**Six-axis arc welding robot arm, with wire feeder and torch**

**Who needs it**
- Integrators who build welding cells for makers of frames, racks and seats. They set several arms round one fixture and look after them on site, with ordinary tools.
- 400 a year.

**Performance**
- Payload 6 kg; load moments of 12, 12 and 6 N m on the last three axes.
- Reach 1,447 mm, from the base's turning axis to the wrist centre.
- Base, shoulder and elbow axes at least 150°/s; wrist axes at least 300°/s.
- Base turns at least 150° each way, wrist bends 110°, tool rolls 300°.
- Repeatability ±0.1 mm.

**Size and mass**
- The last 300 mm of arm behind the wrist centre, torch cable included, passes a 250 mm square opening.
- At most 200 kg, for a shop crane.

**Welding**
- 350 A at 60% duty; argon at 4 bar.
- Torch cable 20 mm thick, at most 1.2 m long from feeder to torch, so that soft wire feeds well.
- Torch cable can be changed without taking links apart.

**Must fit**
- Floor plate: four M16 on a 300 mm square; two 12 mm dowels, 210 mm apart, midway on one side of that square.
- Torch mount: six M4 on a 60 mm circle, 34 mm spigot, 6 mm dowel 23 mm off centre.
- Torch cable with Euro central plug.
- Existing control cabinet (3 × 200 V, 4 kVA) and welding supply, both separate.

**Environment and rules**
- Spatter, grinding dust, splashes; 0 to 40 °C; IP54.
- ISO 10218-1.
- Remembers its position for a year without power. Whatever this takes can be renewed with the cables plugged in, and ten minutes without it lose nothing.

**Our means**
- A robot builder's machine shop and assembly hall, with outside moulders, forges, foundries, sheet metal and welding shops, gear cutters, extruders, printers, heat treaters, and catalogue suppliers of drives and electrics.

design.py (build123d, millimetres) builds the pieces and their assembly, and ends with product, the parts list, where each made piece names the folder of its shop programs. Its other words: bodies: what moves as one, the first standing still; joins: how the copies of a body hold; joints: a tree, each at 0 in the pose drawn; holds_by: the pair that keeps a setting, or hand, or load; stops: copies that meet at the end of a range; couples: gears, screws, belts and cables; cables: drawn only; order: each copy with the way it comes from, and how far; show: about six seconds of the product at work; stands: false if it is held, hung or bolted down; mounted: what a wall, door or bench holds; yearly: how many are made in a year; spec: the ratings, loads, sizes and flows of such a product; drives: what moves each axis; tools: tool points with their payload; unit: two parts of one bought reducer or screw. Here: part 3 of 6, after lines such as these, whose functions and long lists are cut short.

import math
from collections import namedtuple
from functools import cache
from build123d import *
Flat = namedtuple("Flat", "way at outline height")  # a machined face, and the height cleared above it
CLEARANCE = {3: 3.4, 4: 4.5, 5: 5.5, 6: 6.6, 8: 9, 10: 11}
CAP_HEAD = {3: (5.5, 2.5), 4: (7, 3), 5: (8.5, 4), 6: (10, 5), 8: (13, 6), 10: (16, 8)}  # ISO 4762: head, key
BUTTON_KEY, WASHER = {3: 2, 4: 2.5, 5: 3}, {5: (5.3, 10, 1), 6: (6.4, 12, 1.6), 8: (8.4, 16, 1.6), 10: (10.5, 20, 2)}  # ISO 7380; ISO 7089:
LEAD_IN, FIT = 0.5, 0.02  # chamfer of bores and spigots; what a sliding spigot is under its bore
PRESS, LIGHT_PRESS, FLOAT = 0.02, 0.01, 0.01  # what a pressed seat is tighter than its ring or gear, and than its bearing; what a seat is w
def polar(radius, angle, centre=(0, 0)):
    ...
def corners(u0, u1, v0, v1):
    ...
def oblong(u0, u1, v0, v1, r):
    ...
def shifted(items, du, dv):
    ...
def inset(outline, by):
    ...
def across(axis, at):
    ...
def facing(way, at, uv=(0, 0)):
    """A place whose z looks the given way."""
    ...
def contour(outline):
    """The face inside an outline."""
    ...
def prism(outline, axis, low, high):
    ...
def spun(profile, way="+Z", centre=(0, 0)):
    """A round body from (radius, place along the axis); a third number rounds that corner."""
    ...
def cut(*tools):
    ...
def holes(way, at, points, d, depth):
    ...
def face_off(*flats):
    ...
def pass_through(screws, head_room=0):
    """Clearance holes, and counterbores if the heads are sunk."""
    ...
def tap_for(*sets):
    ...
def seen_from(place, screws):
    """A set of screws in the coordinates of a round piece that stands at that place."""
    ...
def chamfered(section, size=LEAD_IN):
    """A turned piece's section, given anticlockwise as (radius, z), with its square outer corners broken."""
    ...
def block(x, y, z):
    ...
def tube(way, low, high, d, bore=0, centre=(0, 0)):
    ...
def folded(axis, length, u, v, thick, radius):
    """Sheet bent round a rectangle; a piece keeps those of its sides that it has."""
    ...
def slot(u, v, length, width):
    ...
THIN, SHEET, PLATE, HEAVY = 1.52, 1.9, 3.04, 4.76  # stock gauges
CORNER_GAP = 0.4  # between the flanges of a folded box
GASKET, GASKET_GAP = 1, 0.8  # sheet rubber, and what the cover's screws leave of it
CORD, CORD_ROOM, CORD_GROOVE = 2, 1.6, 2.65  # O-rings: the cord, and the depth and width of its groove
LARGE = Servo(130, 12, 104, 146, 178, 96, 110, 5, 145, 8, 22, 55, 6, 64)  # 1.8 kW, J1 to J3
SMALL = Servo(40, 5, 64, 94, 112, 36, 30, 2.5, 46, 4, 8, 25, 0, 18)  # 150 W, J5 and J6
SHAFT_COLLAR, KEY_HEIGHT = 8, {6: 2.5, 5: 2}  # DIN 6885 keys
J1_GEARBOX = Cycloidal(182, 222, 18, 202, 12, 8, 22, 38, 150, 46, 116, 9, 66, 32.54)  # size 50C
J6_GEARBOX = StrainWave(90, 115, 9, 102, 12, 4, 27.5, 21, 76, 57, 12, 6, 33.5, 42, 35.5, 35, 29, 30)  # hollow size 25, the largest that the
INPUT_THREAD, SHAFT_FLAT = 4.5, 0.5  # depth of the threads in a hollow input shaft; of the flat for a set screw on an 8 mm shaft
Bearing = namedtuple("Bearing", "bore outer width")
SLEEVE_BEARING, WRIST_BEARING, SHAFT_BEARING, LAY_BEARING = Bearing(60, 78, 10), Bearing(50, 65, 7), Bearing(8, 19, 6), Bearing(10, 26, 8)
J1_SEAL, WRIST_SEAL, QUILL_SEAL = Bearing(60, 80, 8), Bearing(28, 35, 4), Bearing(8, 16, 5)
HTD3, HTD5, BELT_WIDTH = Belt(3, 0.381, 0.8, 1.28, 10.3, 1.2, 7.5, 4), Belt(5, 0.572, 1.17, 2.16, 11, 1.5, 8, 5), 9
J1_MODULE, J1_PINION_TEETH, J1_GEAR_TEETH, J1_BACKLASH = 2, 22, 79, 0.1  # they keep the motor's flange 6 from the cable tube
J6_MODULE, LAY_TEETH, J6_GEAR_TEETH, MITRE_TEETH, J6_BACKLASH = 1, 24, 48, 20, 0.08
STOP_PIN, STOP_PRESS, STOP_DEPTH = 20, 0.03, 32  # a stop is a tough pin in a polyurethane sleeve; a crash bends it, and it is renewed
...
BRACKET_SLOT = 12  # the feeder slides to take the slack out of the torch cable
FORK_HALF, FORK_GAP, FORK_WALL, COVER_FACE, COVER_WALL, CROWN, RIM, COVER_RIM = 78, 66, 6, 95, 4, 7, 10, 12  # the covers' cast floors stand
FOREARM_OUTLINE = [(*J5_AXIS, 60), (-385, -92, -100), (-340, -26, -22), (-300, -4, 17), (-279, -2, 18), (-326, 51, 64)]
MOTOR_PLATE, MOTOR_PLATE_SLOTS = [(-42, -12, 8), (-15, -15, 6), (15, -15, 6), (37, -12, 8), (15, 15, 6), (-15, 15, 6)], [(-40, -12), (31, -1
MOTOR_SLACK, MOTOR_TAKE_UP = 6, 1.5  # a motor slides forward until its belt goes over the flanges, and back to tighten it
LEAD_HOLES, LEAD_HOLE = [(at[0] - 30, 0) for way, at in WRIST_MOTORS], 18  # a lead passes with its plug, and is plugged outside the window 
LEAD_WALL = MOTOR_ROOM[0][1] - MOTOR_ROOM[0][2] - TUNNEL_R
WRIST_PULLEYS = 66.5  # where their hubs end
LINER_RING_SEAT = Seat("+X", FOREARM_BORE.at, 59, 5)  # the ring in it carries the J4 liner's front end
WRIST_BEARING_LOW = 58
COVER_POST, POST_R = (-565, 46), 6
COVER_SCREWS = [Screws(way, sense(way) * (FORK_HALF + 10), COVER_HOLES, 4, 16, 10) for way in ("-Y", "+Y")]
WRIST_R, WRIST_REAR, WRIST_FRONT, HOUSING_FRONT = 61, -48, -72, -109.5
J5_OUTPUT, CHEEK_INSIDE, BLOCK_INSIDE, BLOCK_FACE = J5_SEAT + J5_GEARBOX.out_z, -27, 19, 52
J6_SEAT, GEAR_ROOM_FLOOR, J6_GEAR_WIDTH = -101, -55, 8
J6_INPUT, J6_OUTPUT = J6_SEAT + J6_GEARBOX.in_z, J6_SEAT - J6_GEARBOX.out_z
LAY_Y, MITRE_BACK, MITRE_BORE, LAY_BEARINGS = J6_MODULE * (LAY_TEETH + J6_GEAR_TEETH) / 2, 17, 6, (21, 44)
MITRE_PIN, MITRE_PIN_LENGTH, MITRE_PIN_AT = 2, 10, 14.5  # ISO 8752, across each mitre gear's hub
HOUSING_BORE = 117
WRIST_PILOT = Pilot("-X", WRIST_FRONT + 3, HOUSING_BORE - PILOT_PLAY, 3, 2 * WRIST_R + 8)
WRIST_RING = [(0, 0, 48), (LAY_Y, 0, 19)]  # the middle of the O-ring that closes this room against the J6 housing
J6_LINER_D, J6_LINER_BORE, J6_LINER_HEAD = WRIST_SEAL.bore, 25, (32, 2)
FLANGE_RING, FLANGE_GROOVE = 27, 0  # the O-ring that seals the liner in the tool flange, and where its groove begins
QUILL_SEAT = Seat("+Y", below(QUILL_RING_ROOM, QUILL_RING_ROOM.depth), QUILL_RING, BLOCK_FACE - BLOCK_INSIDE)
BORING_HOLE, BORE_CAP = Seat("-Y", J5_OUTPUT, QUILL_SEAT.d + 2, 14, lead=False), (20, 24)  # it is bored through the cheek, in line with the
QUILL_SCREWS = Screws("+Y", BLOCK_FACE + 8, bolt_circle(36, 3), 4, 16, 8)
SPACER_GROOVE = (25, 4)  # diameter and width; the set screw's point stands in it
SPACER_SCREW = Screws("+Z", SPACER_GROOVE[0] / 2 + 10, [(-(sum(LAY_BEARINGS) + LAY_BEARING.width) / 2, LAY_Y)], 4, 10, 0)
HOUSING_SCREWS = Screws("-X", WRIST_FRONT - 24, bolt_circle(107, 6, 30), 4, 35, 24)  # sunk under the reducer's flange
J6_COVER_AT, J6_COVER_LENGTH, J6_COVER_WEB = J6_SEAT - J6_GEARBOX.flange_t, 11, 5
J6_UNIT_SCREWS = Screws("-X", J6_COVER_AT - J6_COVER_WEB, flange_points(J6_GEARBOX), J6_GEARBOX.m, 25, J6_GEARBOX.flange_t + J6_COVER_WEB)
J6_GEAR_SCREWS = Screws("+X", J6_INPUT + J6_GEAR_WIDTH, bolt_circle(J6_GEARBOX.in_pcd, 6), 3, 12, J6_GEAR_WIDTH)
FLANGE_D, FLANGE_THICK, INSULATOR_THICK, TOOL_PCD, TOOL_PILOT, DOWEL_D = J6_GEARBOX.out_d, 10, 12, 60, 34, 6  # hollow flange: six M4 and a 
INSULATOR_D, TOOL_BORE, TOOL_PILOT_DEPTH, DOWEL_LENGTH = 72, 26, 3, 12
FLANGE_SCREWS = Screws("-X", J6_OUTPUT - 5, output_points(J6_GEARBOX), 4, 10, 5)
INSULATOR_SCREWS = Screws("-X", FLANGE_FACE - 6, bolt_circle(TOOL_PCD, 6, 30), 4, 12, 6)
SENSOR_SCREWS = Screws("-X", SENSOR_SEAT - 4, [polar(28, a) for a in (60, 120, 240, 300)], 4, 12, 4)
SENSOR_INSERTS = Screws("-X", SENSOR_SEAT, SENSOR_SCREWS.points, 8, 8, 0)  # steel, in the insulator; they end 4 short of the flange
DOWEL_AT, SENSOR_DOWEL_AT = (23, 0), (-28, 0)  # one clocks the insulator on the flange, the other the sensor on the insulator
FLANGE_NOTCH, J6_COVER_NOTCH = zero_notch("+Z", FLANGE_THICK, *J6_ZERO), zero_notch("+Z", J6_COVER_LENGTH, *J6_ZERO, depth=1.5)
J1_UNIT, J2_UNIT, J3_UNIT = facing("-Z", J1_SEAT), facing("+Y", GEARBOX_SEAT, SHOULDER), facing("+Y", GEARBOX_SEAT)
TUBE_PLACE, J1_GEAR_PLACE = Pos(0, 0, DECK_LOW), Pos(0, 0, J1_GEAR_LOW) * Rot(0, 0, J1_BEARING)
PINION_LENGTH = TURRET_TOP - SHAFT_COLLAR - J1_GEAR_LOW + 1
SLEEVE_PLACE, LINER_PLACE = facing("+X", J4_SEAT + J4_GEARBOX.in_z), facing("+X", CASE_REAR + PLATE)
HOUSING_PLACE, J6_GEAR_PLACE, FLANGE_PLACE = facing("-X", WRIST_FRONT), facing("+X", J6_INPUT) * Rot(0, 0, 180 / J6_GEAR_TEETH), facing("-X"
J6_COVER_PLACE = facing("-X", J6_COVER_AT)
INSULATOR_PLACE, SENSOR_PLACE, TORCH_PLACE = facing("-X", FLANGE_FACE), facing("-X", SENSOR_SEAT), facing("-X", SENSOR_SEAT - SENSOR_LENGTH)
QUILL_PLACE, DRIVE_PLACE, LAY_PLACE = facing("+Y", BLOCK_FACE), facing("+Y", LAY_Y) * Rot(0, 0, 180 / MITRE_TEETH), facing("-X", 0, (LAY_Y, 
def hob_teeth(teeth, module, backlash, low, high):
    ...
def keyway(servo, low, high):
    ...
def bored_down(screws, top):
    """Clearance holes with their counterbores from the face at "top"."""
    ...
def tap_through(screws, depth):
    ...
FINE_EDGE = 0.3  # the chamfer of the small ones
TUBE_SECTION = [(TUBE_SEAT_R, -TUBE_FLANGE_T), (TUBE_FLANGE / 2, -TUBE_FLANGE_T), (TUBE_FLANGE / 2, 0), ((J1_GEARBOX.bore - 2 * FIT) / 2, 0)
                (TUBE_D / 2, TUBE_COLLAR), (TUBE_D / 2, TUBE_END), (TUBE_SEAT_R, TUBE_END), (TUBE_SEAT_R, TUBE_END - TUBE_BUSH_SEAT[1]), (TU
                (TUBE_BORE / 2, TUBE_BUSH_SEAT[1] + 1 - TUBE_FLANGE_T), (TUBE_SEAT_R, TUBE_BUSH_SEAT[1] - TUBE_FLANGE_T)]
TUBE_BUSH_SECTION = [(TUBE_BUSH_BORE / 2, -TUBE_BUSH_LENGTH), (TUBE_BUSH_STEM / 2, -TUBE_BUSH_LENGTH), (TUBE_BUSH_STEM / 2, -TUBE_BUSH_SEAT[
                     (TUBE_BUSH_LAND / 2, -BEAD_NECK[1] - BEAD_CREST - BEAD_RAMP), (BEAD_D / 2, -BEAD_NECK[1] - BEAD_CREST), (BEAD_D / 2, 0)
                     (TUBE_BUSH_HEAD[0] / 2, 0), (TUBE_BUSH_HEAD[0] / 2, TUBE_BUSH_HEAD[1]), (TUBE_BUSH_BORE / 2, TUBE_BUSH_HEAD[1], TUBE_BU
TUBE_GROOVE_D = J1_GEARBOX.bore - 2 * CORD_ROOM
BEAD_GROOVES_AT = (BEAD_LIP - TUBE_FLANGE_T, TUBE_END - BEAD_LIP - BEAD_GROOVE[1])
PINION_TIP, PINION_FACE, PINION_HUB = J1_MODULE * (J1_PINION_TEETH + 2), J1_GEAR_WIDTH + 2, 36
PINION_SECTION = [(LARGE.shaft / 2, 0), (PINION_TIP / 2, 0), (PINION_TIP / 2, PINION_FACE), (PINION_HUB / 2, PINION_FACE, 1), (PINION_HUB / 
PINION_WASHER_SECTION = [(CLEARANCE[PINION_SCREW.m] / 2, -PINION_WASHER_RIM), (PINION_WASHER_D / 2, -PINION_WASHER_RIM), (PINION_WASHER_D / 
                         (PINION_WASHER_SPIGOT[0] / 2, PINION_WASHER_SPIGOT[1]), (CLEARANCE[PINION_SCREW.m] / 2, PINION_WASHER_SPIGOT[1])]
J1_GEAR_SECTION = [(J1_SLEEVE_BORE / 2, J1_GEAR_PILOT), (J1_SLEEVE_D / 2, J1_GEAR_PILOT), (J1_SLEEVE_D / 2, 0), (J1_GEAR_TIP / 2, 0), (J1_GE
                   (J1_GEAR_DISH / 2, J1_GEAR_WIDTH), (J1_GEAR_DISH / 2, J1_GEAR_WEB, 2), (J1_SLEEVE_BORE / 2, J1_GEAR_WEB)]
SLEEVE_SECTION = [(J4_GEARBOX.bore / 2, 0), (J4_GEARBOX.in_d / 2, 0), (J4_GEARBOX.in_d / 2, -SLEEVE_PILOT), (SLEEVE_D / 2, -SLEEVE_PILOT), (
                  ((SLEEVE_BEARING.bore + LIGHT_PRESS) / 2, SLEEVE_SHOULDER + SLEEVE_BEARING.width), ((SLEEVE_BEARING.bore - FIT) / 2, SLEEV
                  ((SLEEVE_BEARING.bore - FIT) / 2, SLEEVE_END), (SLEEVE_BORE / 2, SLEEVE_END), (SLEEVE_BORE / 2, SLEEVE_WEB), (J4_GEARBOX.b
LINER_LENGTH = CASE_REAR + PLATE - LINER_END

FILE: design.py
LINER_SECTION = [(LINER_BORE / 2, -LINER_LENGTH), (LINER_D / 2, -LINER_LENGTH), (LINER_D / 2, LINER_TAPER[0]), (LINER_BELL / 2, LINER_TAPER[1]), (LINER_BELL / 2, 0), (LINER_FLANGE / 2, 0), (LINER_FLANGE / 2, LINER_FLANGE_T),
                 (LINER_MOUTH / 2 + 3, LINER_FLANGE_T), (LINER_MOUTH / 2, 0), (LINER_MOUTH / 2, LINER_TAPER[1]), (LINER_BORE / 2, LINER_TAPER[0])]
LINER_RING_SECTION = corners((LINER_D + 0.2) / 2, (LINER_RING_SEAT.d + 2 * PRESS) / 2, -LINER_RING_SEAT.depth, -0.2)
SLEEVE_COLLAR_SECTION = corners((SLEEVE_BEARING.bore + 0.1) / 2, SLEEVE_BEARING.bore / 2 + 2.5, 0, J4_PULLEYS - CASE_FLOOR)  # between the bearing's inner ring and the pulley
HOUSING_SEAT, HOUSING_LENGTH = WRIST_FRONT - J6_SEAT, WRIST_FRONT - HOUSING_FRONT
HOUSING_SECTION = [(J6_GEARBOX.body / 2, 0), (HOUSING_BORE / 2, 0), (HOUSING_BORE / 2, 0.2 - WRIST_PILOT.height), (WRIST_R, 0.2 - WRIST_PILOT.height), (WRIST_R, HOUSING_LENGTH),
                   ((J6_GEARBOX.flange + 1) / 2, HOUSING_LENGTH), ((J6_GEARBOX.flange + 1) / 2, HOUSING_SEAT), (J6_GEARBOX.body / 2, HOUSING_SEAT)]
J6_COVER_LIP = J6_COVER_LENGTH - 2.5
J6_COVER_SECTION = [((J6_GEARBOX.body + 0.1) / 2, 0), (WRIST_R, 0), (WRIST_R, J6_COVER_WEB), (WRIST_R - 4, J6_COVER_LENGTH), (J6_GEARBOX.out_d / 2 + 1, J6_COVER_LENGTH),
                    (J6_GEARBOX.out_d / 2 + 1, J6_COVER_LIP), ((J6_GEARBOX.body + 0.1) / 2, J6_COVER_LIP)]
QUILL_PILOT, QUILL_HEAD, QUILL_LAND, QUILL_WEB, QUILL_NOSE = 4.5, 54, 17, 13, 26
QUILL_NECK = WRIST_BEARING_LOW + WRIST_BEARING.width - BLOCK_FACE
QUILL_TOP = QUILL_NECK + 1
QUILL_END = WRIST_PULLEYS + HTD3.hub_l - 1.5 - BLOCK_FACE  # the nose brings the outer bearing up to the belt
QUILL_BEARINGS = (LAY_Y + MITRE_BACK - BLOCK_FACE, QUILL_END - SHAFT_BEARING.width)
QUILL_SEAL_BACK = QUILL_BEARINGS[1] - 2  # a lip seal between the bearings keeps the grease from the belt; the inner bearing is open, the outer one sealed
QUILL_BORE, QUILL_JOURNAL = SHAFT_BEARING.outer + FLOAT, WRIST_BEARING.bore + LIGHT_PRESS
QUILL_SECTION = [(QUILL_BORE / 2, -QUILL_PILOT), ((QUILL_SEAT.d - FIT) / 2, -QUILL_PILOT), ((QUILL_SEAT.d - FIT) / 2, 0), (QUILL_JOURNAL / 2, 0), (QUILL_JOURNAL / 2, QUILL_NECK), (QUILL_HEAD / 2, QUILL_NECK),
                 (QUILL_HEAD / 2, QUILL_TOP), (QUILL_NOSE / 2, QUILL_TOP), (QUILL_NOSE / 2, QUILL_END), (QUILL_BORE / 2, QUILL_END), (QUILL_BORE / 2, QUILL_BEARINGS[1]), (QUILL_LAND / 2, QUILL_BEARINGS[1]),
                 (QUILL_LAND / 2, QUILL_BEARINGS[1] - 0.8), (QUILL_WEB / 2, QUILL_BEARINGS[1] - 0.8), (QUILL_WEB / 2, QUILL_SEAL_BACK), (QUILL_SEAL.outer / 2, QUILL_SEAL_BACK),
                 (QUILL_SEAL.outer / 2, QUILL_BEARINGS[0] + SHAFT_BEARING.width), (QUILL_BORE / 2, QUILL_BEARINGS[0] + SHAFT_BEARING.width)]
QUILL_SLOT = Flat("-Z", -0.2, slot(0, 0, QUILL_SEAT.d, 7), QUILL_PILOT)  # lets the mitre gear's pin through
QUILL_COLLAR_PLAY = 0.25  # more than collar, bearing and quill scatter, so that the quill seats on the wrist body
QUILL_COLLAR_SECTION = corners((WRIST_BEARING.bore + 0.1) / 2, QUILL_HEAD / 2, QUILL_COLLAR_PLAY, WRIST_BEARING_LOW - BLOCK_FACE)  # keeps the bearing's inner ring against the quill's head
MITRE_TOE, MITRE_HUB = 8, 12
DRIVE_SEAT, LAY_JOURNAL = SHAFT_BEARING.bore + LIGHT_PRESS / 2, LAY_BEARING.bore + LIGHT_PRESS  # k5 and m5
DRIVE_COLLAR, DRIVE_END = (BLOCK_FACE + QUILL_END - LAY_Y, WRIST_PULLEYS + HTD3.hub_l - LAY_Y), WRIST_PULLEYS + 20 - LAY_Y
DRIVE_SECTION = [(0, MITRE_TOE), ((MITRE_BORE + PRESS) / 2, MITRE_TOE), ((MITRE_BORE + PRESS) / 2, MITRE_BACK), (DRIVE_SEAT / 2, MITRE_BACK), (DRIVE_SEAT / 2, DRIVE_COLLAR[0]), (5, DRIVE_COLLAR[0]),
                 (5, DRIVE_COLLAR[1]), ((SMALL.shaft - FIT) / 2, DRIVE_COLLAR[1]), ((SMALL.shaft - FIT) / 2, DRIVE_END), (0, DRIVE_END)]
DRIVE_FLAT = Flat("+X", SMALL.shaft / 2 - SHAFT_FLAT, oblong(-8, 8, DRIVE_COLLAR[1] + 3, DRIVE_END - 2.5, 2.5), 1)
LAY_TIP, LAY_SHOULDER, LAY_COLLAR_D = J6_MODULE * (LAY_TEETH + 2), LAY_BEARINGS[1] + LAY_BEARING.width, 14
LAY_FACE = (-J6_INPUT - J6_GEAR_WIDTH - 0.5, -J6_INPUT + 0.5)
LAY_SECTION = [(0, MITRE_TOE), ((MITRE_BORE + PRESS) / 2, MITRE_TOE), ((MITRE_BORE + PRESS) / 2, MITRE_BACK), (LAY_JOURNAL / 2, MITRE_BACK), (LAY_JOURNAL / 2, LAY_SHOULDER), (LAY_COLLAR_D / 2, LAY_SHOULDER),
               (LAY_COLLAR_D / 2, LAY_FACE[0], 1.5), (LAY_TIP / 2, LAY_FACE[0]), (LAY_TIP / 2, LAY_FACE[1]), (0, LAY_FACE[1])]
LAY_COLLAR_SECTION = corners((LAY_BEARING.bore + 0.1) / 2, LAY_COLLAR_D / 2, MITRE_BACK, LAY_BEARINGS[0])
LAY_SPACER_SECTION = corners(LAY_BEARING.outer / 2 - 2.5, (LAY_BEARING.outer - 0.1) / 2, LAY_BEARINGS[0] + LAY_BEARING.width, LAY_BEARINGS[1])
SPACER_GROOVE_AT = -SPACER_SCREW.points[0][0] - SPACER_GROOVE[1] / 2
J6_GEAR_TIP, J6_GEAR_COLLAR, J6_GEAR_PILOT = J6_MODULE * (J6_GEAR_TEETH + 2), 45, 2
J6_GEAR_SECTION = [(J6_GEARBOX.bore / 2, 0), (J6_GEARBOX.in_d / 2, 0), (J6_GEARBOX.in_d / 2, -J6_GEAR_PILOT), (J6_GEAR_COLLAR / 2, -J6_GEAR_PILOT), (J6_GEAR_COLLAR / 2, 0), (J6_GEAR_TIP / 2, 0),
                   (J6_GEAR_TIP / 2, J6_GEAR_WIDTH), (J6_GEARBOX.bore / 2, J6_GEAR_WIDTH)]
FLANGE_SPIGOT, LINER_SEAT = J6_GEARBOX.shaft + 1 - FIT, FLANGE_THICK - TOOL_PILOT_DEPTH - J6_LINER_HEAD[1]
FLANGE_SECTION = [(J6_LINER_D / 2, -3), (FLANGE_SPIGOT / 2, -3), (FLANGE_SPIGOT / 2, 0), (FLANGE_D / 2, 0), (FLANGE_D / 2, FLANGE_THICK), (TOOL_PILOT / 2, FLANGE_THICK), (TOOL_PILOT / 2, LINER_SEAT), (J6_LINER_D / 2, LINER_SEAT)]
FLANGE_GROOVE_D = FLANGE_RING + 2 * CORD
J6_LINER_SECTION = [(J6_LINER_BORE / 2, J6_OUTPUT - WRIST_REAR), ((J6_LINER_D - 0.1) / 2, J6_OUTPUT - WRIST_REAR), ((J6_LINER_D - 0.1) / 2, LINER_SEAT), (J6_LINER_HEAD[0] / 2, LINER_SEAT),
                    (J6_LINER_HEAD[0] / 2, LINER_SEAT + J6_LINER_HEAD[1]), (J6_LINER_BORE / 2, LINER_SEAT + J6_LINER_HEAD[1])]
INSULATOR_SECTION = [(TOOL_BORE / 2, -TOOL_PILOT_DEPTH), ((TOOL_PILOT - 0.1) / 2, -TOOL_PILOT_DEPTH), ((TOOL_PILOT - 0.1) / 2, 0), (INSULATOR_D / 2, 0), (INSULATOR_D / 2, INSULATOR_THICK), (TOOL_PILOT / 2, INSULATOR_THICK),
                     (TOOL_PILOT / 2, INSULATOR_THICK - TOOL_PILOT_DEPTH), (TOOL_BORE / 2, INSULATOR_THICK - TOOL_PILOT_DEPTH)]


def make_cable_tube():
    with BuildPart() as cable_tube:
        add(spun(chamfered(TUBE_SECTION, 1)))
        cut(tube("Z", TUBE_GROOVE, TUBE_GROOVE + CORD_GROOVE, TUBE_FLANGE, TUBE_GROOVE_D))
        cut(*[tube("Z", at, at + BEAD_GROOVE[1], BEAD_GROOVE[0]) for at in BEAD_GROOVES_AT])
        pass_through(seen_from(TUBE_PLACE, TUBE_SCREWS))
    return cable_tube.part


def make_tube_bush():
    with BuildPart() as bush:
        add(spun(chamfered(TUBE_BUSH_SECTION)))
        cut(tube("Z", -BEAD_NECK[1], 0, TUBE_BUSH_HEAD[0], BEAD_NECK[0]))
    return bush.part


def make_j1_pinion():
    with BuildPart() as pinion:
        add(spun(chamfered(PINION_SECTION)))
        hob_teeth(J1_PINION_TEETH, J1_MODULE, J1_BACKLASH, 0, PINION_FACE)
        keyway(LARGE, 0, PINION_LENGTH)
    return pinion.part


def make_j1_centre_gear():
    with BuildPart() as gear:
        add(spun(chamfered(J1_GEAR_SECTION)))
        pass_through(seen_from(J1_GEAR_PLACE, J1_GEAR_SCREWS))
        hob_teeth(J1_GEAR_TEETH, J1_MODULE, J1_BACKLASH, 0, J1_GEAR_WIDTH)
    return gear.part


def make_j4_sleeve():
    with BuildPart() as sleeve:
        add(spun(chamfered(SLEEVE_SECTION)))
        pass_through(seen_from(SLEEVE_PLACE, SLEEVE_SCREWS))
    return sleeve.part


def make_j4_liner():
    with BuildPart() as liner:
        add(spun(chamfered(LINER_SECTION)))
        pass_through(seen_from(LINER_PLACE, LINER_SCREWS))
    return liner.part


def make_torch_guide():
    with BuildPart() as guide:
        add(tube("X", *GUIDE_X, GUIDE_D, GUIDE_D - 2 * GUIDE_WALL, GUIDE_AT))
    return guide.part


def guide_mouth(end, way):
    """The room in a printed end of the torch guide: the tube's seat, and a bell mouth that looks along x by "way"."""
    seat, throat, lap, lip = (GUIDE_D + PRINT_PLAY) / 2, GUIDE_THROAT / 2, end - way * GUIDE_LAP, end + way * GUIDE_FLARE
    return spun([(0, lap), (seat + LEAD_IN, lap), (seat, lap + way * LEAD_IN), (seat, end), (throat + 0.4, end), (throat, end + way), (throat, end + way * GUIDE_FLARE / 2, 8), (throat + 2, lip), (0, lip)], "X", GUIDE_AT)


def make_guide_holder():
    """It sits in the liner's wide end, under the liner's screws."""
    front, back, flange = GUIDE_X[1] - GUIDE_LAP, GUIDE_X[1] + GUIDE_FLARE, LINER_SCREWS.at - HOLDER_FLANGE_T
    with BuildPart() as holder:
        add(spun(chamfered([(0, front), (LINER_MOUTH / 2 - PRINT_PLAY, front), (LINER_MOUTH / 2 - PRINT_PLAY, flange), (LINER_FLANGE / 2, flange), (LINER_FLANGE / 2, LINER_SCREWS.at), (0, LINER_SCREWS.at)]), "X"))
        cut(tube("X", back, LINER_SCREWS.at, LINER_MOUTH + 7) & block((back, LINER_SCREWS.at), (-LINER_FLANGE, HOLDER_DIVIDER[0]), (-LINER_FLANGE, LINER_FLANGE)))
        cut(guide_mouth(GUIDE_X[1], 1), prism(oblong(HOLDER_DIVIDER[1], HOLDER_SLOT[0], -HOLDER_SLOT[1], HOLDER_SLOT[1], 3), "X", front, LINER_SCREWS.at))
        pass_through(LINER_SCREWS)
    return holder.part


def make_guide_nose():
    with BuildPart() as nose:
        add(spun(chamfered(corners(0, GUIDE_D / 2 + 3, GUIDE_X[0] - GUIDE_FLARE, GUIDE_X[0] + GUIDE_LAP)), "X", GUIDE_AT))
        cut(guide_mouth(GUIDE_X[0], -1))
    return nose.part


def bundle(more=0):
    """The outline round the torch guide and the two leads."""
    return [(*GUIDE_AT, GUIDE_D / 2 + more), *[(*LEAD_WAYS[name], WRIST_LEAD / 2 + more) for name in ("J6", "J5")]]


def make_lead_saddle():
    """Its two prongs stand in the liner's front end, and keep the torch guide from pressing on the leads."""
    prongs, window = (SADDLE_X[1], SADDLE_X[1] + SADDLE_SPIGOT), HOLDER_SLOT[1]
    with BuildPart() as saddle:
        add(spun(chamfered(corners(0, (LINER_BORE - PRINT_PLAY) / 2, SADDLE_X[0], prongs[1])), "X"))
        cut(block(prongs, (-LINER_D, GUIDE_AT[0] - 1), (-LINER_D, LINER_D)), block(prongs, (LEAD_WAYS["J5"][0], LINER_D), (-LINER_D, LINER_D)))
        add(tube("X", *SADDLE_X, LINER_D + 3))
        cut(tube("X", SADDLE_X[0], prongs[1], GUIDE_D + PRINT_PLAY, centre=GUIDE_AT), prism(oblong(0, LINER_BORE / 2, -window, window, 3), "X", SADDLE_X[0], prongs[1]))
    return saddle.part


def make_liner_ring():
    with BuildPart() as ring:
        add(spun(chamfered(LINER_RING_SECTION)))
    return ring.part


def make_sleeve_collar():
    with BuildPart() as collar:
        add(spun(chamfered(SLEEVE_COLLAR_SECTION, FINE_EDGE)))
    return collar.part


def make_quill_collar():
    with BuildPart() as collar:
        add(spun(chamfered(QUILL_COLLAR_SECTION, FINE_EDGE)))
    return collar.part


def make_j6_cover():
    with BuildPart() as cover:
        add(spun(chamfered(J6_COVER_SECTION)))
        bored_down(seen_from(J6_COVER_PLACE, J6_UNIT_SCREWS), J6_COVER_LENGTH)
        face_off(J6_COVER_NOTCH)
    return cover.part


def make_j6_housing():
    with BuildPart() as housing:
        add(spun(chamfered(HOUSING_SECTION)))
        bored_down(seen_from(HOUSING_PLACE, HOUSING_SCREWS), HOUSING_SEAT)
        tap_for(seen_from(HOUSING_PLACE, J6_UNIT_SCREWS))
    return housing.part


def make_quill():
    with BuildPart() as quill:
        add(spun(chamfered(QUILL_SECTION, FINE_EDGE)))
        bored_down(seen_from(QUILL_PLACE, QUILL_SCREWS), QUILL_TOP)
        face_off(QUILL_SLOT)
    return quill.part


def pin_hole():
    holes("+X", MITRE_HUB / 2, [(0, MITRE_PIN_AT)], MITRE_PIN, MITRE_HUB)


def make_j6_drive_shaft():
    with BuildPart() as shaft:
        add(spun(chamfered(DRIVE_SECTION, FINE_EDGE)))
        face_off(DRIVE_FLAT)
        pin_hole()
    return shaft.part


def make_layshaft():
    with BuildPart() as shaft:
        add(spun(chamfered(LAY_SECTION, FINE_EDGE)))
        pin_hole()
        hob_teeth(LAY_TEETH, J6_MODULE, J6_BACKLASH, *LAY_FACE)
    return shaft.part


def make_lay_collar():
    with BuildPart() as collar:
        add(spun(chamfered(LAY_COLLAR_SECTION, FINE_EDGE)))
    return collar.part


def make_lay_spacer():
    with BuildPart() as spacer:
        add(spun(chamfered(LAY_SPACER_SECTION, FINE_EDGE)))
        cut(tube("Z", SPACER_GROOVE_AT, SPACER_GROOVE_AT + SPACER_GROOVE[1], LAY_BEARING.outer, SPACER_GROOVE[0]))
    return spacer.part


def make_j6_gear():
    with BuildPart() as gear:
        add(spun(chamfered(J6_GEAR_SECTION, FINE_EDGE)))
        pass_through(seen_from(J6_GEAR_PLACE, J6_GEAR_SCREWS))
        hob_teeth(J6_GEAR_TEETH, J6_MODULE, J6_BACKLASH, 0, J6_GEAR_WIDTH)
    return gear.part


def make_tool_flange():
    with BuildPart() as flange:
        add(spun(chamfered(FLANGE_SECTION)))
        cut(tube("Z", FLANGE_GROOVE, FLANGE_GROOVE + CORD_GROOVE, FLANGE_GROOVE_D))
        bored_down(seen_from(FLANGE_PLACE, FLANGE_SCREWS), FLANGE_THICK)
        tap_through(seen_from(FLANGE_PLACE, INSULATOR_SCREWS), FLANGE_THICK)
        holes("+Z", FLANGE_THICK, [DOWEL_AT], DOWEL_D, FLANGE_THICK)
        face_off(FLANGE_NOTCH)
    return flange.part


def make_j6_liner():
    with BuildPart() as liner:
        add(spun(chamfered(J6_LINER_SECTION, FINE_EDGE)))
    return liner.part


def make_torch_insulator():
    with BuildPart() as insulator:
        add(spun(chamfered(INSULATOR_SECTION)))
        bored_down(seen_from(INSULATOR_PLACE, INSULATOR_SCREWS), INSULATOR_THICK)
        tap_through(seen_from(INSULATOR_PLACE, SENSOR_INSERTS), INSULATOR_THICK)
        holes("+Z", INSULATOR_THICK, [DOWEL_AT, SENSOR_DOWEL_AT], DOWEL_D, INSULATOR_THICK)
    return insulator.part


# ================================================================ sheet, gaskets and the board
def make_pinion_washer():
    with BuildPart() as washer:
        add(spun(PINION_WASHER_SECTION))
    return washer.part


def make_connector_plate():
    with BuildPart() as plate:
        add(prism(PANEL_OUTLINE, "X", BOX_X, PANEL_FACE))
        width, height = CONNECTOR_CUTOUT
        cut(*[prism(shifted(oblong(-width / 2, width / 2, -height / 2, height / 2, 2), *at), "X", BOX_X, PANEL_FACE) for at in CONNECTORS])
        pass_through(PANEL_SCREWS)
        pass_through(STANDOFF_SCREWS)
        pass_through(EARTH_SCREW)
        tap_through(CONNECTOR_SCREWS, HEAVY)
        cut(prism(BATTERY_WINDOW, "X", BOX_X, PANEL_FACE))
        tap_through(BATTERY_LID_SCREWS, HEAVY)
        tap_through(GREASE_UNION, HEAVY)
    return plate.part


def make_battery_lid():
    with BuildPart() as lid:
        add(prism(BATTERY_LID, "X", BATTERY_FACE, BATTERY_LID_SCREWS.at))
        pass_through(BATTERY_LID_SCREWS)
        tap_through(BATTERY_SCREWS, HEAVY)
    return lid.part


def make_junction_stand():
    face = HOOD_Y[0] + THIN
    with BuildPart() as stand:
        add(folded("X", STAND_X, (face, 0), (TURRET_TOP, 2 * STAND_TOP), PLATE, STAND_BEND))
        add(block(STAND_X, (face, STAND_FOOT), (TURRET_TOP, STAND_TOP)), mode=Mode.INTERSECT)
        pass_through(STAND_SCREWS)
        tap_through(HOOD_SCREWS, PLATE)
    return stand.part


def make_junction_hood():
    (x0, x1), (y0, y1), (z0, z1) = HOOD_X, HOOD_Y, HOOD_Z
    relief = HOOD_BEND + 2 * THIN
    with BuildPart() as hood:
        add(folded("Z", (z0, z1 - relief), HOOD_X, (y0, y1 + 20), THIN, HOOD_BEND))
        add(folded("X", (x0 + relief, x1 - relief), (y0, y1 + 20), (z0 - 20, z1), THIN, HOOD_BEND))
        add([block(side, (y0 + relief, y1), (z0, z1 - THIN - CORNER_GAP)) for side in ((x0, x0 + THIN), (x1 - THIN, x1))])  # past the bends the sides rise to the top, and the top covers them
        add(block(HOOD_X, (y0 + relief, y1), (z1 - THIN, z1)))
        add(block(HOOD_X, HOOD_Y, HOOD_Z), mode=Mode.INTERSECT)
        pass_through(HOOD_SCREWS)
    return hood.part


def make_hub_cover():
    with BuildPart() as cover:
        add(tube("Z", 0, SHEET, HUB_COVER_D))
        holes("+Z", SHEET, HUB_COVER_HOLES, CLEARANCE[HUB_COVER_SCREWS.m], SHEET)
    return cover.part


def make_junction_lid():
    with BuildPart() as lid:
        add(prism(LID_OUTLINE, "Y", LOBE_FACE, LOBE_FACE + SHEET))
        pass_through(LID_SCREWS)
        pass_through(BRANCH_SCREWS)
    return lid.part


def make_belt_cover():
    with BuildPart() as cover:
        add(prism(CASE_OUTLINE, "X", CASE_REAR, CASE_REAR + PLATE))
        holes("-X", CASE_REAR, [(0, 0)], LINER_BELL + 0.3, PLATE)
        pass_through(CASE_COVER_SCREWS)
        holes("-X", CASE_REAR, LINER_SCREWS.points, CLINCH_HOLE, PLATE)
    return cover.part


def make_j4_nut_plate():
    with BuildPart() as plate:
        add(prism(NUT_PLATE, "X", CASE_FLOOR, CASE_FLOOR + HEAVY))
        holes("-X", CASE_FLOOR, [J4_MOTOR], NUT_PLATE_HOLE, HEAVY)
        tap_through(J4_MOTOR_SCREWS, HEAVY)
    return plate.part


def make_wrist_motor_plate():
    with BuildPart() as plate:
        add(prism([(u, -v, r) for u, v, r in MOTOR_PLATE[::-1]], "Z", 0, HEAVY))
        holes("+Z", HEAVY, [(0, 0)], SMALL.spigot + 0.3, HEAVY)
        holes("+Z", HEAVY, motor_points(SMALL), SMALL.m, HEAVY)
        cut(*[prism([(u - MOTOR_TAKE_UP, -v, 2.5), (u + MOTOR_SLACK, -v, 2.5)], "Z", 0, HEAVY) for u, v in MOTOR_PLATE_SLOTS])
    return plate.part

def make_feeder_bracket():
    bend = SHELF_BEND + HEAVY
    with BuildPart() as bracket:
        with BuildSketch(across("Y", SHELF_Y[1])):
            Polygon((SHELF_X[0], BRACKET_HEEL[1]), BRACKET_HEEL, (SHELF_X[1], SHELF_LIP), (SHELF_X[1], SHELF_TOP - bend), (SHELF_X[0], SHELF_TOP - bend), align=None)
        extrude(amount=HEAVY)
        add(folded("X", SHELF_X, SHELF_Y, (0, SHELF_TOP), HEAVY, SHELF_BEND) & block(SHELF_X, SHELF_Y, (SHELF_LIP, SHELF_TOP)))
        cut(*[prism(slot(*at, BRACKET_SLOT, CLEARANCE[FEEDER_BOLTS.m]), "Z", SHELF_TOP - HEAVY, SHELF_TOP) for at in FEEDER_BOLTS.points])
    return bracket.part


def make_bracket_gusset():
    """The bracket's front wall and second web, welded to its web and under its shelf."""
    root, far, low, top = ELBOW_HALF + SHELF_BEND + HEAVY, SHELF_Y[1] - HEAVY, BRACKET_HEEL[1], SHELF_TOP - HEAVY
    with BuildPart() as gusset:
        add(folded("Z", (low, top), (ELBOW_HALF, 400), (GUSSET_Y, 400), HEAVY, SHELF_BEND) & block((ELBOW_HALF, root), (GUSSET_Y, far), (low, top)))
        chamfer(gusset.edges().filter_by(Axis.X).group_by(Axis.Y)[-1].sort_by(Axis.Z)[-1], SHELF_BEND)
        with BuildSketch(across("Y", GUSSET_Y + HEAVY)):
            Polygon((root, low), BRACKET_HEEL, GUSSET_TOE, (GUSSET_TOE[0], top), (root, top), align=None)
        extrude(amount=HEAVY)
        pass_through(BRACKET_SCREWS)
    return gusset.part


def make_feeder_chassis():
    (x0, x1), (z0, z1), inside, relief = FEEDER_X, FEEDER_Z, THIN + HOOD_PLAY, TRAY_NOTCH
    y0, y1 = FEEDER_Y[0] + inside, FEEDER_Y[1] - inside
    wall = inset(oblong(*FEEDER_Y, 0, z1, FEEDER_EDGE), inside)
    with BuildPart() as chassis:
        add(folded("Y", (y0 + relief, y1 - relief), FEEDER_X, (z0, z1), THIN, FEEDER_BEND))
        add(folded("X", (x0 + relief, x1 - relief), (y0, y1), (z0, z1), THIN, FEEDER_BEND))
        add(block(FEEDER_X, FEEDER_Y, (z0, z0 + FEEDER_LIP)), mode=Mode.INTERSECT)
        for end in ((x0, x0 + THIN), (x1 - THIN, x1)):
            add(prism(wall, "X", *end) & block(end, FEEDER_Y, (z0 + relief, z1)))
        holes("-X", x0, [WIRE_LINE], SOCKET_COLLAR[0] + 0.5, THIN)
        holes("-X", x0, [CONTROL_SOCKET], FITTING_HOLE, THIN)
        holes("+X", x1, [WIRE_LINE, VALVE_AT, POWER_AT], FITTING_HOLE, THIN)
        holes("+Y", y1, FEEDER_SCREWS.points, CLINCH_HOLE, THIN)
        holes("-Z", z0, FEEDER_BOLTS.points, BUSH_D + 0.3, THIN)
        pass_through(SOCKET_SCREWS)
        pass_through(DRIVE_SCREWS)
    return chassis.part


def make_feeder_gusset():
    with BuildPart() as gusset:
        with BuildSketch():
            Polygon(*WALL_GUSSET, align=None)
        extrude(amount=THIN)
    return gusset.part


def make_feeder_corner():
    with BuildPart() as corner:
        add(block((0, TRAY_NOTCH), (0, TRAY_NOTCH), (0, TRAY_NOTCH)))
    return corner.part


def feeder_skin(y):
    return folded("X", FEEDER_X, FEEDER_Y, (0, FEEDER_Z[1]), THIN, FEEDER_EDGE - THIN) & block(FEEDER_X, y, FEEDER_Z)


def make_feeder_hood():
    with BuildPart() as hood:
        add(feeder_skin((DOOR_SEAM + DOOR_GAP / 2, FEEDER_Y[1])))
        pass_through(FEEDER_SCREWS)
        pass_through(HOOD_HINGE_SCREWS)
    return hood.part


def make_feeder_door():
    with BuildPart() as door:
        add(feeder_skin((FEEDER_Y[0], DOOR_SEAM - DOOR_GAP / 2)))
        cut(prism(oblong(*LATCH_X, *LATCH_Z, 1), "Y", FEEDER_Y[0], FEEDER_Y[0] + THIN))
        pass_through(DOOR_HINGE_SCREWS)
    return door.part


def gasket(outline, opening, screws, *tabs):
    """Flat on z = 0. Its holes are ISO 273 fine, so that the screws keep it in place."""
    with BuildPart() as sheet:
        add(prism(outline, "Z", 0, GASKET))
        cut(prism(opening, "Z", 0, GASKET))
        for tab in tabs:
            add(prism(tab, "Z", 0, GASKET))
        holes("+Z", GASKET, screws.points, screws.m + 0.3, GASKET)
    return sheet.part


def make_connector_gasket():
    return gasket(inset(BOX_OUTLINE, 0.5), BOX_ROOM, PANEL_SCREWS)


def make_battery_gasket():
    return gasket(BATTERY_LID, BATTERY_WINDOW, BATTERY_LID_SCREWS)


def make_lid_gasket():
    return gasket(LID_OUTLINE, LOBE_ROOM, LID_SCREWS)


def make_belt_gasket():
    return gasket(inset(CASE_OUTLINE, -0.2), inset(CASE_OUTLINE, CASE_RIM + 1), CASE_COVER_SCREWS)


def make_cover_gasket():
    x, z = COVER_POST
    return gasket(FOREARM_OUTLINE, inset(FOREARM_OUTLINE, COVER_RIM), COVER_SCREWS[0], [(x, z, POST_R), (x, z + 20, POST_R)])


def make_battery_board():
    length, width = BOARD_SIZE
    with BuildPart() as board:
        add(prism(oblong(-length / 2, length / 2, -width / 2, width / 2, BOARD_CORNER), "Z", 0, BOARD_THICK))
        holes("+Z", BOARD_THICK, BOARD_HOLES, BOARD_HOLE, BOARD_THICK)
    return board.part


# ================================================================ bought: fasteners and fittings
def hexagon(across_flats, low, high, mode=Mode.ADD):
    with BuildPart() as bar:
        with BuildSketch(Plane.XY.offset(low)):
            RegularPolygon(across_flats / 2, 6, major_radius=False, rotation=30)
        extrude(amount=high - low)
    add(bar.part, mode=mode)


def shank(m, length):
    return [(0, -length), (0.38 * m, -length), (m / 2, 0.12 * m - length), (m / 2, 0)]


@cache
def make_cap_screw(m, length):
    head, key = CAP_HEAD[m]
    with BuildPart() as screw:
        add(spun([*shank(m, length), (head / 2, 0), (head / 2, 0.9 * m), (head / 2 - 0.08 * m, m), (0, m)]))
        hexagon(key, 0.45 * m, m, Mode.SUBTRACT)
    return screw.part


@cache
def make_button_screw(m, length):
    with BuildPart() as screw:
        add(spun([*shank(m, length), (0.95 * m, 0), (0.95 * m, 0.1 * m), (0.8 * m, 0.35 * m), (0.45 * m, 0.55 * m), (0, 0.55 * m)]))
        hexagon(BUTTON_KEY[m], 0.15 * m, m, Mode.SUBTRACT)
    return screw.part


@cache
def make_set_screw(m, length):
    with BuildPart() as screw:
        add(spun([*shank(m, length), (0, 0)]))
        hexagon(m / 2, -0.39 * length, 0, Mode.SUBTRACT)
    return screw.part


def make_nut(m, across_flats, height):
    with BuildPart() as nut:
        hexagon(across_flats, 0, height)
        holes("+Z", height, [(0, 0)], m, height)
    return nut.part


@cache
def make_lock_nut(m, across_flats, height, overall):
    with BuildPart() as nut:
        hexagon(across_flats, 0, height)
        add(spun([(0, height), (0.47 * across_flats, height), (0.4 * across_flats, overall), (0, overall)]))
        holes("+Z", overall, [(0, 0)], m, overall)
    return nut.part


@cache
def make_washer(bore, outer, thick):
    with BuildPart() as washer:
        add(tube("Z", 0, thick, outer, bore))
    return washer.part


def make_clinch_nut():
    with BuildPart() as nut:
        add([tube("Z", 0, 2, 7.9, 4), tube("Z", -0.9, 0, CLINCH_HOLE, 4)])
    return nut.part


def make_dowel(d, length):
    with BuildPart() as dowel:
        add(spun(chamfered(corners(0, d / 2, 0, length), d / 10)))
    return dowel.part


def make_spring_pin():
    with BuildPart() as pin:
        add(tube("Z", -MITRE_PIN_LENGTH, 0, MITRE_PIN, MITRE_PIN - 0.8))
        cut(block((-0.12, 0.12), (-MITRE_PIN, 0), (-MITRE_PIN_LENGTH, 0)))
    return pin.part


def make_insulating_bush():
    with BuildPart() as bush:
        add([tube("Z", 0, BUSH_THICK, BUSH_FLANGE, WASHER[8][0]), tube("Z", 0.1 - THIN, 0, BUSH_D, WASHER[8][0])])
    return bush.part


def make_ring_terminal():
    """Its barrel points along +x."""
    with BuildPart() as terminal:
        add([prism([(0, 0, 5.5), (9, 0, 2)], "Z", 0, LUG_THICK), tube("X", 9, LUG_REACH, LUG_BARREL, centre=(0, LUG_BARREL / 2 + 0.1))])
        holes("+Z", LUG_THICK, [(0, 0)], WASHER[6][0], LUG_THICK)
    return terminal.part


def make_grease_plug():
    with BuildPart() as plug:
        add(spun([*shank(8, 8), (6, 0), (6, 3), (0, 3)]))
        hexagon(4, -2, 3, Mode.SUBTRACT)
    return plug.part


@cache
def make_taper_plug(m, length):
    with BuildPart() as plug:
        add(spun([*shank(m, length), (0, 0)]))
        hexagon(m / 2, -length / 2, 0, Mode.SUBTRACT)
    return plug.part


ELBOW_DROP, ELBOW_NOSE = 18, 20


def make_grease_elbow():
    """The hose leaves along +x."""
    with BuildPart() as elbow:
        add([tube("Z", -J1_GREASE.length, 0, J1_GREASE.m), tube("Z", 0, ELBOW_DROP, 10), tube("X", -6, ELBOW_NOSE, 13, centre=(0, ELBOW_DROP))])
        hexagon(12, 0, 6)
        cut(tube("Z", -J1_GREASE.length, ELBOW_DROP, 5), tube("X", -4, ELBOW_NOSE, GREASE_HOSE, centre=(0, ELBOW_DROP)))
    return elbow.part


def make_grease_union():
    with BuildPart() as union:
        add(tube("Z", -GREASE_UNION.length, 0, GREASE_UNION.m))
        hexagon(17, 0, UNION_HEAD)
        holes("+Z", UNION_HEAD, [(0, 0)], GREASE_HOSE, UNION_HEAD + GREASE_UNION.length)
    return union.part


def make_sensor_insert():
    with BuildPart() as insert:
        add(tube("Z", -SENSOR_INSERTS.length, 0, SENSOR_INSERTS.m, SENSOR_SCREWS.m))
    return insert.part


def make_buffer(d, height):
    """It is stretched over its pin."""
    with BuildPart() as buffer:
        add(spun([(STOP_PIN / 2 - 0.2, 0), (d / 2, 0), (d / 2, height, 2), (STOP_PIN / 2 - 0.2, height)]))
    return buffer.part


@cache
def make_o_ring(bore, cord=CORD):
    with BuildPart() as ring:
        Torus((bore + cord) / 2, cord / 2)
    return ring.part


def make_wrist_o_ring():
    path = contour(WRIST_RING).outer_wire()
    with BuildPart() as ring:
        with BuildSketch(Plane(path @ 0, z_dir=path % 0)):
            Circle(CORD / 2)
        sweep(path=path)
    return ring.part


def make_grommet():
    with BuildPart() as grommet:
        add([tube("Z", 0, LEAD_WALL, LEAD_HOLE, WRIST_LEAD), tube("Z", -1.5, 0, LEAD_HOLE + 3, WRIST_LEAD), tube("Z", LEAD_WALL, LEAD_WALL + 1.5, LEAD_HOLE + 1.5, WRIST_LEAD)])
    return grommet.part


def make_lead_tie():
    back = GUIDE_AT[0] - GUIDE_D / 2 - TIE_THICK / 2
    with BuildPart() as tie:
        add([prism(bundle(TIE_THICK), "X", *TIE_X), block(TIE_X, (back - 5, back), (-3, 3))])
        cut(prism(bundle(), "X", *TIE_X))
    return tie.part


ENTRY_SQUEEZE = 0.2


def make_trunk_grommet():
    (x0, x1), z = TRUNK_ENTRY
    with BuildPart() as grommet:
        add(block((x0 - ENTRY_SQUEEZE, x1 + ENTRY_SQUEEZE), (ENTRY_FLOOR, LOBE_FLAT.at), z))
        cut(tube("Z", *z, TRUNK_D, centre=TRUNK_AT))
    return grommet.part


def make_branch_grommet():
    x, (z0, z1) = LEAD_ENTRY
    with BuildPart() as grommet:
        add(block(x, (ENTRY_FLOOR, LOBE_FLAT.at), (z0 - ENTRY_SQUEEZE, z1 + ENTRY_SQUEEZE)))
        cut(*[tube("X", *x, d, centre=(y, z)) for y, z, d in BRANCHES.values()])
    return grommet.part


CLIP_RISE = TRUNK_D / 2 + 2


def make_p_clip():
    """On its screw's axis; the cable runs along y."""
    with BuildPart() as clip:
        add([tube("Y", -6, 6, 2 * CLIP_RISE, centre=(CLIP_REACH, CLIP_RISE)), prism(slot(CLIP_REACH / 2, 0, CLIP_REACH, 12), "Z", 0, CLIP_FOOT)])
        holes("+Y", 6, [(CLIP_REACH, CLIP_RISE)], TRUNK_D, 12)
        holes("+Z", CLIP_FOOT, [(0, 0)], CLEARANCE[5], CLIP_FOOT)
    return clip.part


def make_ring(bearing, inner):
    """One ring of a ball bearing."""
    land, middle = bearing.bore + (bearing.outer - bearing.bore) * 0.32, bearing.width / 2
    play = 0 if inner else 0.05
    balls = tube("Z", middle - 1 - play, middle + 1 + play, land + 2 + 2 * play, land - 1)
    with BuildPart() as ring:
        add(tube("Z", 0, bearing.width, land, bearing.bore) if inner else tube("Z", 0, bearing.width, bearing.outer, land + 2 * play))
        add(balls, mode=Mode.ADD if inner else Mode.SUBTRACT)
    return ring.part


LIP_SQUEEZE = 0.3


def make_lip_seal(seal):
    bore, outer, width = seal.bore / 2, seal.outer / 2, seal.width
    with BuildPart() as lip:
        add(spun([(bore - LIP_SQUEEZE, 0), (bore + 1.5, 0), (bore + 1.5, width - 2), (outer - 1, width - 2), (outer - 1, 0), (outer, 0), (outer, width), (bore + 0.5, width), (bore - LIP_SQUEEZE, 2)]))
    return lip.part


def make_bore_cap():
    """Its closed side lies on z = 0."""
    height = BORE_CAP[1] - BORE_CAP[0]
    with BuildPart() as cap:
        add(spun(chamfered(corners(0, QUILL_SEAT.d / 2, 0, height), FINE_EDGE)))
        holes("+Z", height, [(0, 0)], QUILL_SEAT.d - 3, height - 1.5)
    return cap.part


# ================================================================ bought: servo motors; the origin is on the flange, the shaft points to -z
POWER_SHELL, ENCODER_SHELL, PLUG_RISE, PLUG_NOSE, ROTOR_GAP = 23, 17, 26, 30, 0.5  # M23 and M17 connectors, so that neither plug goes on the other socket
POWER_SOCKET, ENCODER_SOCKET = (LARGE.frame / 2, LARGE.stator - 20), (LARGE.cap / 2, LARGE.length - 16)
SMALL_PLUG_RISE = 7


def servo_frame(servo, low, high):
    """Square, with its corners fluted for the screws."""
    screw, flute, r = motor_points(servo)[0][0], CAP_HEAD[servo.m][0] / 2 + 1, servo.frame / 25
    side, notch = servo.frame / 2 - r, screw - flute - r
    corner = [(side, notch, r), (screw, screw, -flute), (notch, side, r)]
    return prism([(*polar(math.hypot(u, v), turn + math.degrees(math.atan2(v, u))), radius) for turn in (0, 90, 180, 270) for u, v, radius in corner], "Z", low, high)


def make_stator(servo):
    half = servo.frame / 2
    with BuildPart() as stator:
        add([prism(oblong(-half, half, -half, half, servo.frame / 10), "Z", 0, servo.flange), servo_frame(servo, servo.flange, servo.stator)])
        add(spun(chamfered(corners(0, (servo.spigot - FIT) / 2, -servo.spigot_h, 1))))
        holes("+Z", servo.flange, motor_points(servo), CLEARANCE[servo.m], servo.flange)
        holes("+Z", servo.stator, [(0, 0)], servo.rotor + 2 * ROTOR_GAP, servo.stator - servo.flange - 6)
        holes("+Z", servo.stator, [(0, 0)], servo.shaft + 4.05, servo.stator + servo.spigot_h)
    return stator.part


def make_rotor(servo):
    collar = SHAFT_COLLAR if servo is LARGE else servo.spigot_h
    with BuildPart() as rotor:
        add([spun(chamfered(corners(0, servo.shaft / 2, -servo.shaft_l, servo.brake + 6))), tube("Z", -collar, servo.stator - 4, servo.shaft + 4)])
        add(tube("Z", servo.flange + 6 + ROTOR_GAP, servo.stator - ROTOR_GAP, servo.rotor))
        if servo.key:
            add(prism([(0, z, servo.key / 2) for z in (servo.key - servo.shaft_l, -collar - servo.key)], "X", 0, servo.shaft / 2 + KEY_HEIGHT[servo.key]))
        else:
            cut(block((-servo.shaft, SHAFT_FLAT - servo.shaft / 2), (-servo.shaft, servo.shaft), (-servo.shaft_l, -collar - 2)))
        if servo is LARGE:
            holes("-Z", -servo.shaft_l, [(0, 0)], 6, 18)
    return rotor.part


def make_brake(servo):
    with BuildPart() as brake:
        add(servo_frame(servo, servo.stator, servo.brake))
        chamfer(brake.faces().sort_by(Axis.Z)[0].edges(), servo.frame / 100)
        chamfer(brake.faces().sort_by(Axis.Z)[-1].edges(), servo.frame / 50)
        holes("+Z", servo.brake, [(0, 0)], servo.shaft + 0.05, servo.brake - servo.stator)
    return brake.part


def make_encoder(servo):
    with BuildPart() as encoder:
        add(spun([(0, servo.brake), (servo.cap / 2, servo.brake), (servo.cap / 2, servo.length, servo.cap / 14), (0, servo.length)]))
        holes("-Z", servo.brake, [(0, 0)], servo.shaft + 1, 7)
        if servo is LARGE:
            add(block((servo.cap / 2 - 6, servo.cap / 2), (-13, 13), (ENCODER_SOCKET[1] - 13, ENCODER_SOCKET[1] + 13)))
        else:
            add(block((servo.cap / 2 - 2, servo.frame / 2 + 2), (-5, 5), (servo.brake + 3, servo.length - 5)))  # the one socket for power, brake and encoder
    return encoder.part


def make_motor_socket(shell):
    """Keyed, on a side of the large motor; z points away from it."""
    with BuildPart() as socket:
        add([prism(oblong(-13, 13, -13, 13, 3), "Z", 0, 3), tube("Z", 3, 13, shell, shell - 4)])
        cut(block((-1.5, 1.5), (0, shell), (6, 13)))
    return socket.part


def make_motor_plug(shell):
    """Angled, with a coupling nut; the cable leaves along +x."""
    with BuildPart() as plug:
        add([tube("Z", 4, 16, shell + 6), spun([(0, 16), (10, 16), (10, PLUG_RISE + 10, 6), (0, PLUG_RISE + 10)])])
        add(spun([(0, 0), (8, 0), (8, PLUG_NOSE, 2), (0, PLUG_NOSE)], "X", (0, PLUG_RISE)))
        holes("-Z", 4, [(0, 0)], shell, 9)
    return plug.part


def make_flat_plug(servo):
    with BuildPart() as plug:
        add(prism(oblong(-7, 7, servo.brake - 4, servo.length - 2, 2), "X", servo.frame / 2 + 2, servo.frame / 2 + SMALL_PLUG_RISE + 4))
    return plug.part


def sockets(servo_place, turn):
    """Where the power and the encoder plug of a large motor stand."""
    return [servo_place * facing("+X", x, (0, z)) * Rot(0, 0, turn) for x, z in (POWER_SOCKET, ENCODER_SOCKET)]


# ================================================================ bought: reducers; the origin is on the seat, the output looks to +z
MAIN_BEARING, OUTPUT_SEAL, CORD_AT, UNIT_THREAD, SLEEVE_RIB = 10, 6, -8, 20, (-12, -4)


def race_of(unit):
    return unit.body - 8


def cord_groove(unit):
    cut(tube("Z", CORD_AT - 0.7 * CORD, CORD_AT + 0.7 * CORD, unit.flange, unit.body - 1.6 * CORD))


def make_cycloidal_case(unit):
    with BuildPart() as case:
        add([spun(chamfered(corners(unit.carrier / 2 + 1, (unit.body - FIT) / 2, -unit.low, unit.high))), tube("Z", 0, unit.flange_t, unit.flange, unit.body - 4)])
        holes("-Z", -unit.low, [(0, 0)], race_of(unit), MAIN_BEARING)
        holes("+Z", unit.high, [(0, 0)], race_of(unit), MAIN_BEARING + OUTPUT_SEAL)
        cord_groove(unit)
        holes("+Z", unit.flange_t, flange_points(unit), CLEARANCE[unit.m], unit.flange_t)
    return case.part


def make_cycloidal_carrier(unit, screws):
    with BuildPart() as carrier:
        add(spun(chamfered(corners(unit.bore / 2, (unit.carrier - FIT) / 2, -unit.low, unit.out))))
        holes("+Z", unit.out, output_points(unit), screws.m, UNIT_THREAD)
        if unit is J1_GEARBOX:
            cut(tube("Z", SLEEVE_RIB[0] - 0.05, SLEEVE_RIB[1] + 0.05, unit.bore + 6.1))
            holes("+Z", unit.out, seen_from(J1_UNIT, J1_GREASE).points, GREASE_WAY, unit.out + unit.low)
    return carrier.part


def main_bearing_places(unit):
    return [Pos(0, 0, z) for z in (-unit.low, unit.high - OUTPUT_SEAL - MAIN_BEARING)]


def make_main_bearing(unit):
    return make_washer(unit.carrier + 0.02, race_of(unit), MAIN_BEARING)


def make_output_seal(unit):
    return make_lip_seal(Bearing(unit.carrier, race_of(unit), OUTPUT_SEAL))


def make_case_o_ring(unit):
    with BuildPart() as ring:
        with Locations((0, 0, CORD_AT)):
            Torus((unit.body - 0.6 * CORD) / 2, CORD / 2)
    return ring.part


def make_j1_input_sleeve():
    top = J1_SEAT - J1_SLEEVE_TOP
    with BuildPart() as sleeve:
        add(spun(chamfered([(J1_SLEEVE_BORE / 2, top), ((J1_SLEEVE_D - FIT) / 2, top), ((J1_SLEEVE_D - FIT) / 2, -J1_GEARBOX.low - 0.5), (J1_GEARBOX.bore / 2 - 0.03, -J1_GEARBOX.low - 0.5),
                            (J1_GEARBOX.bore / 2 - 0.03, 0), (J1_SLEEVE_BORE / 2, 0)])))
        add(tube("Z", *SLEEVE_RIB, J1_GEARBOX.bore + 6, J1_SLEEVE_BORE + 1))
        holes("-Z", top, seen_from(J1_UNIT, J1_GEAR_SCREWS).points, J1_GEAR_SCREWS.m, 12)
    return sleeve.part
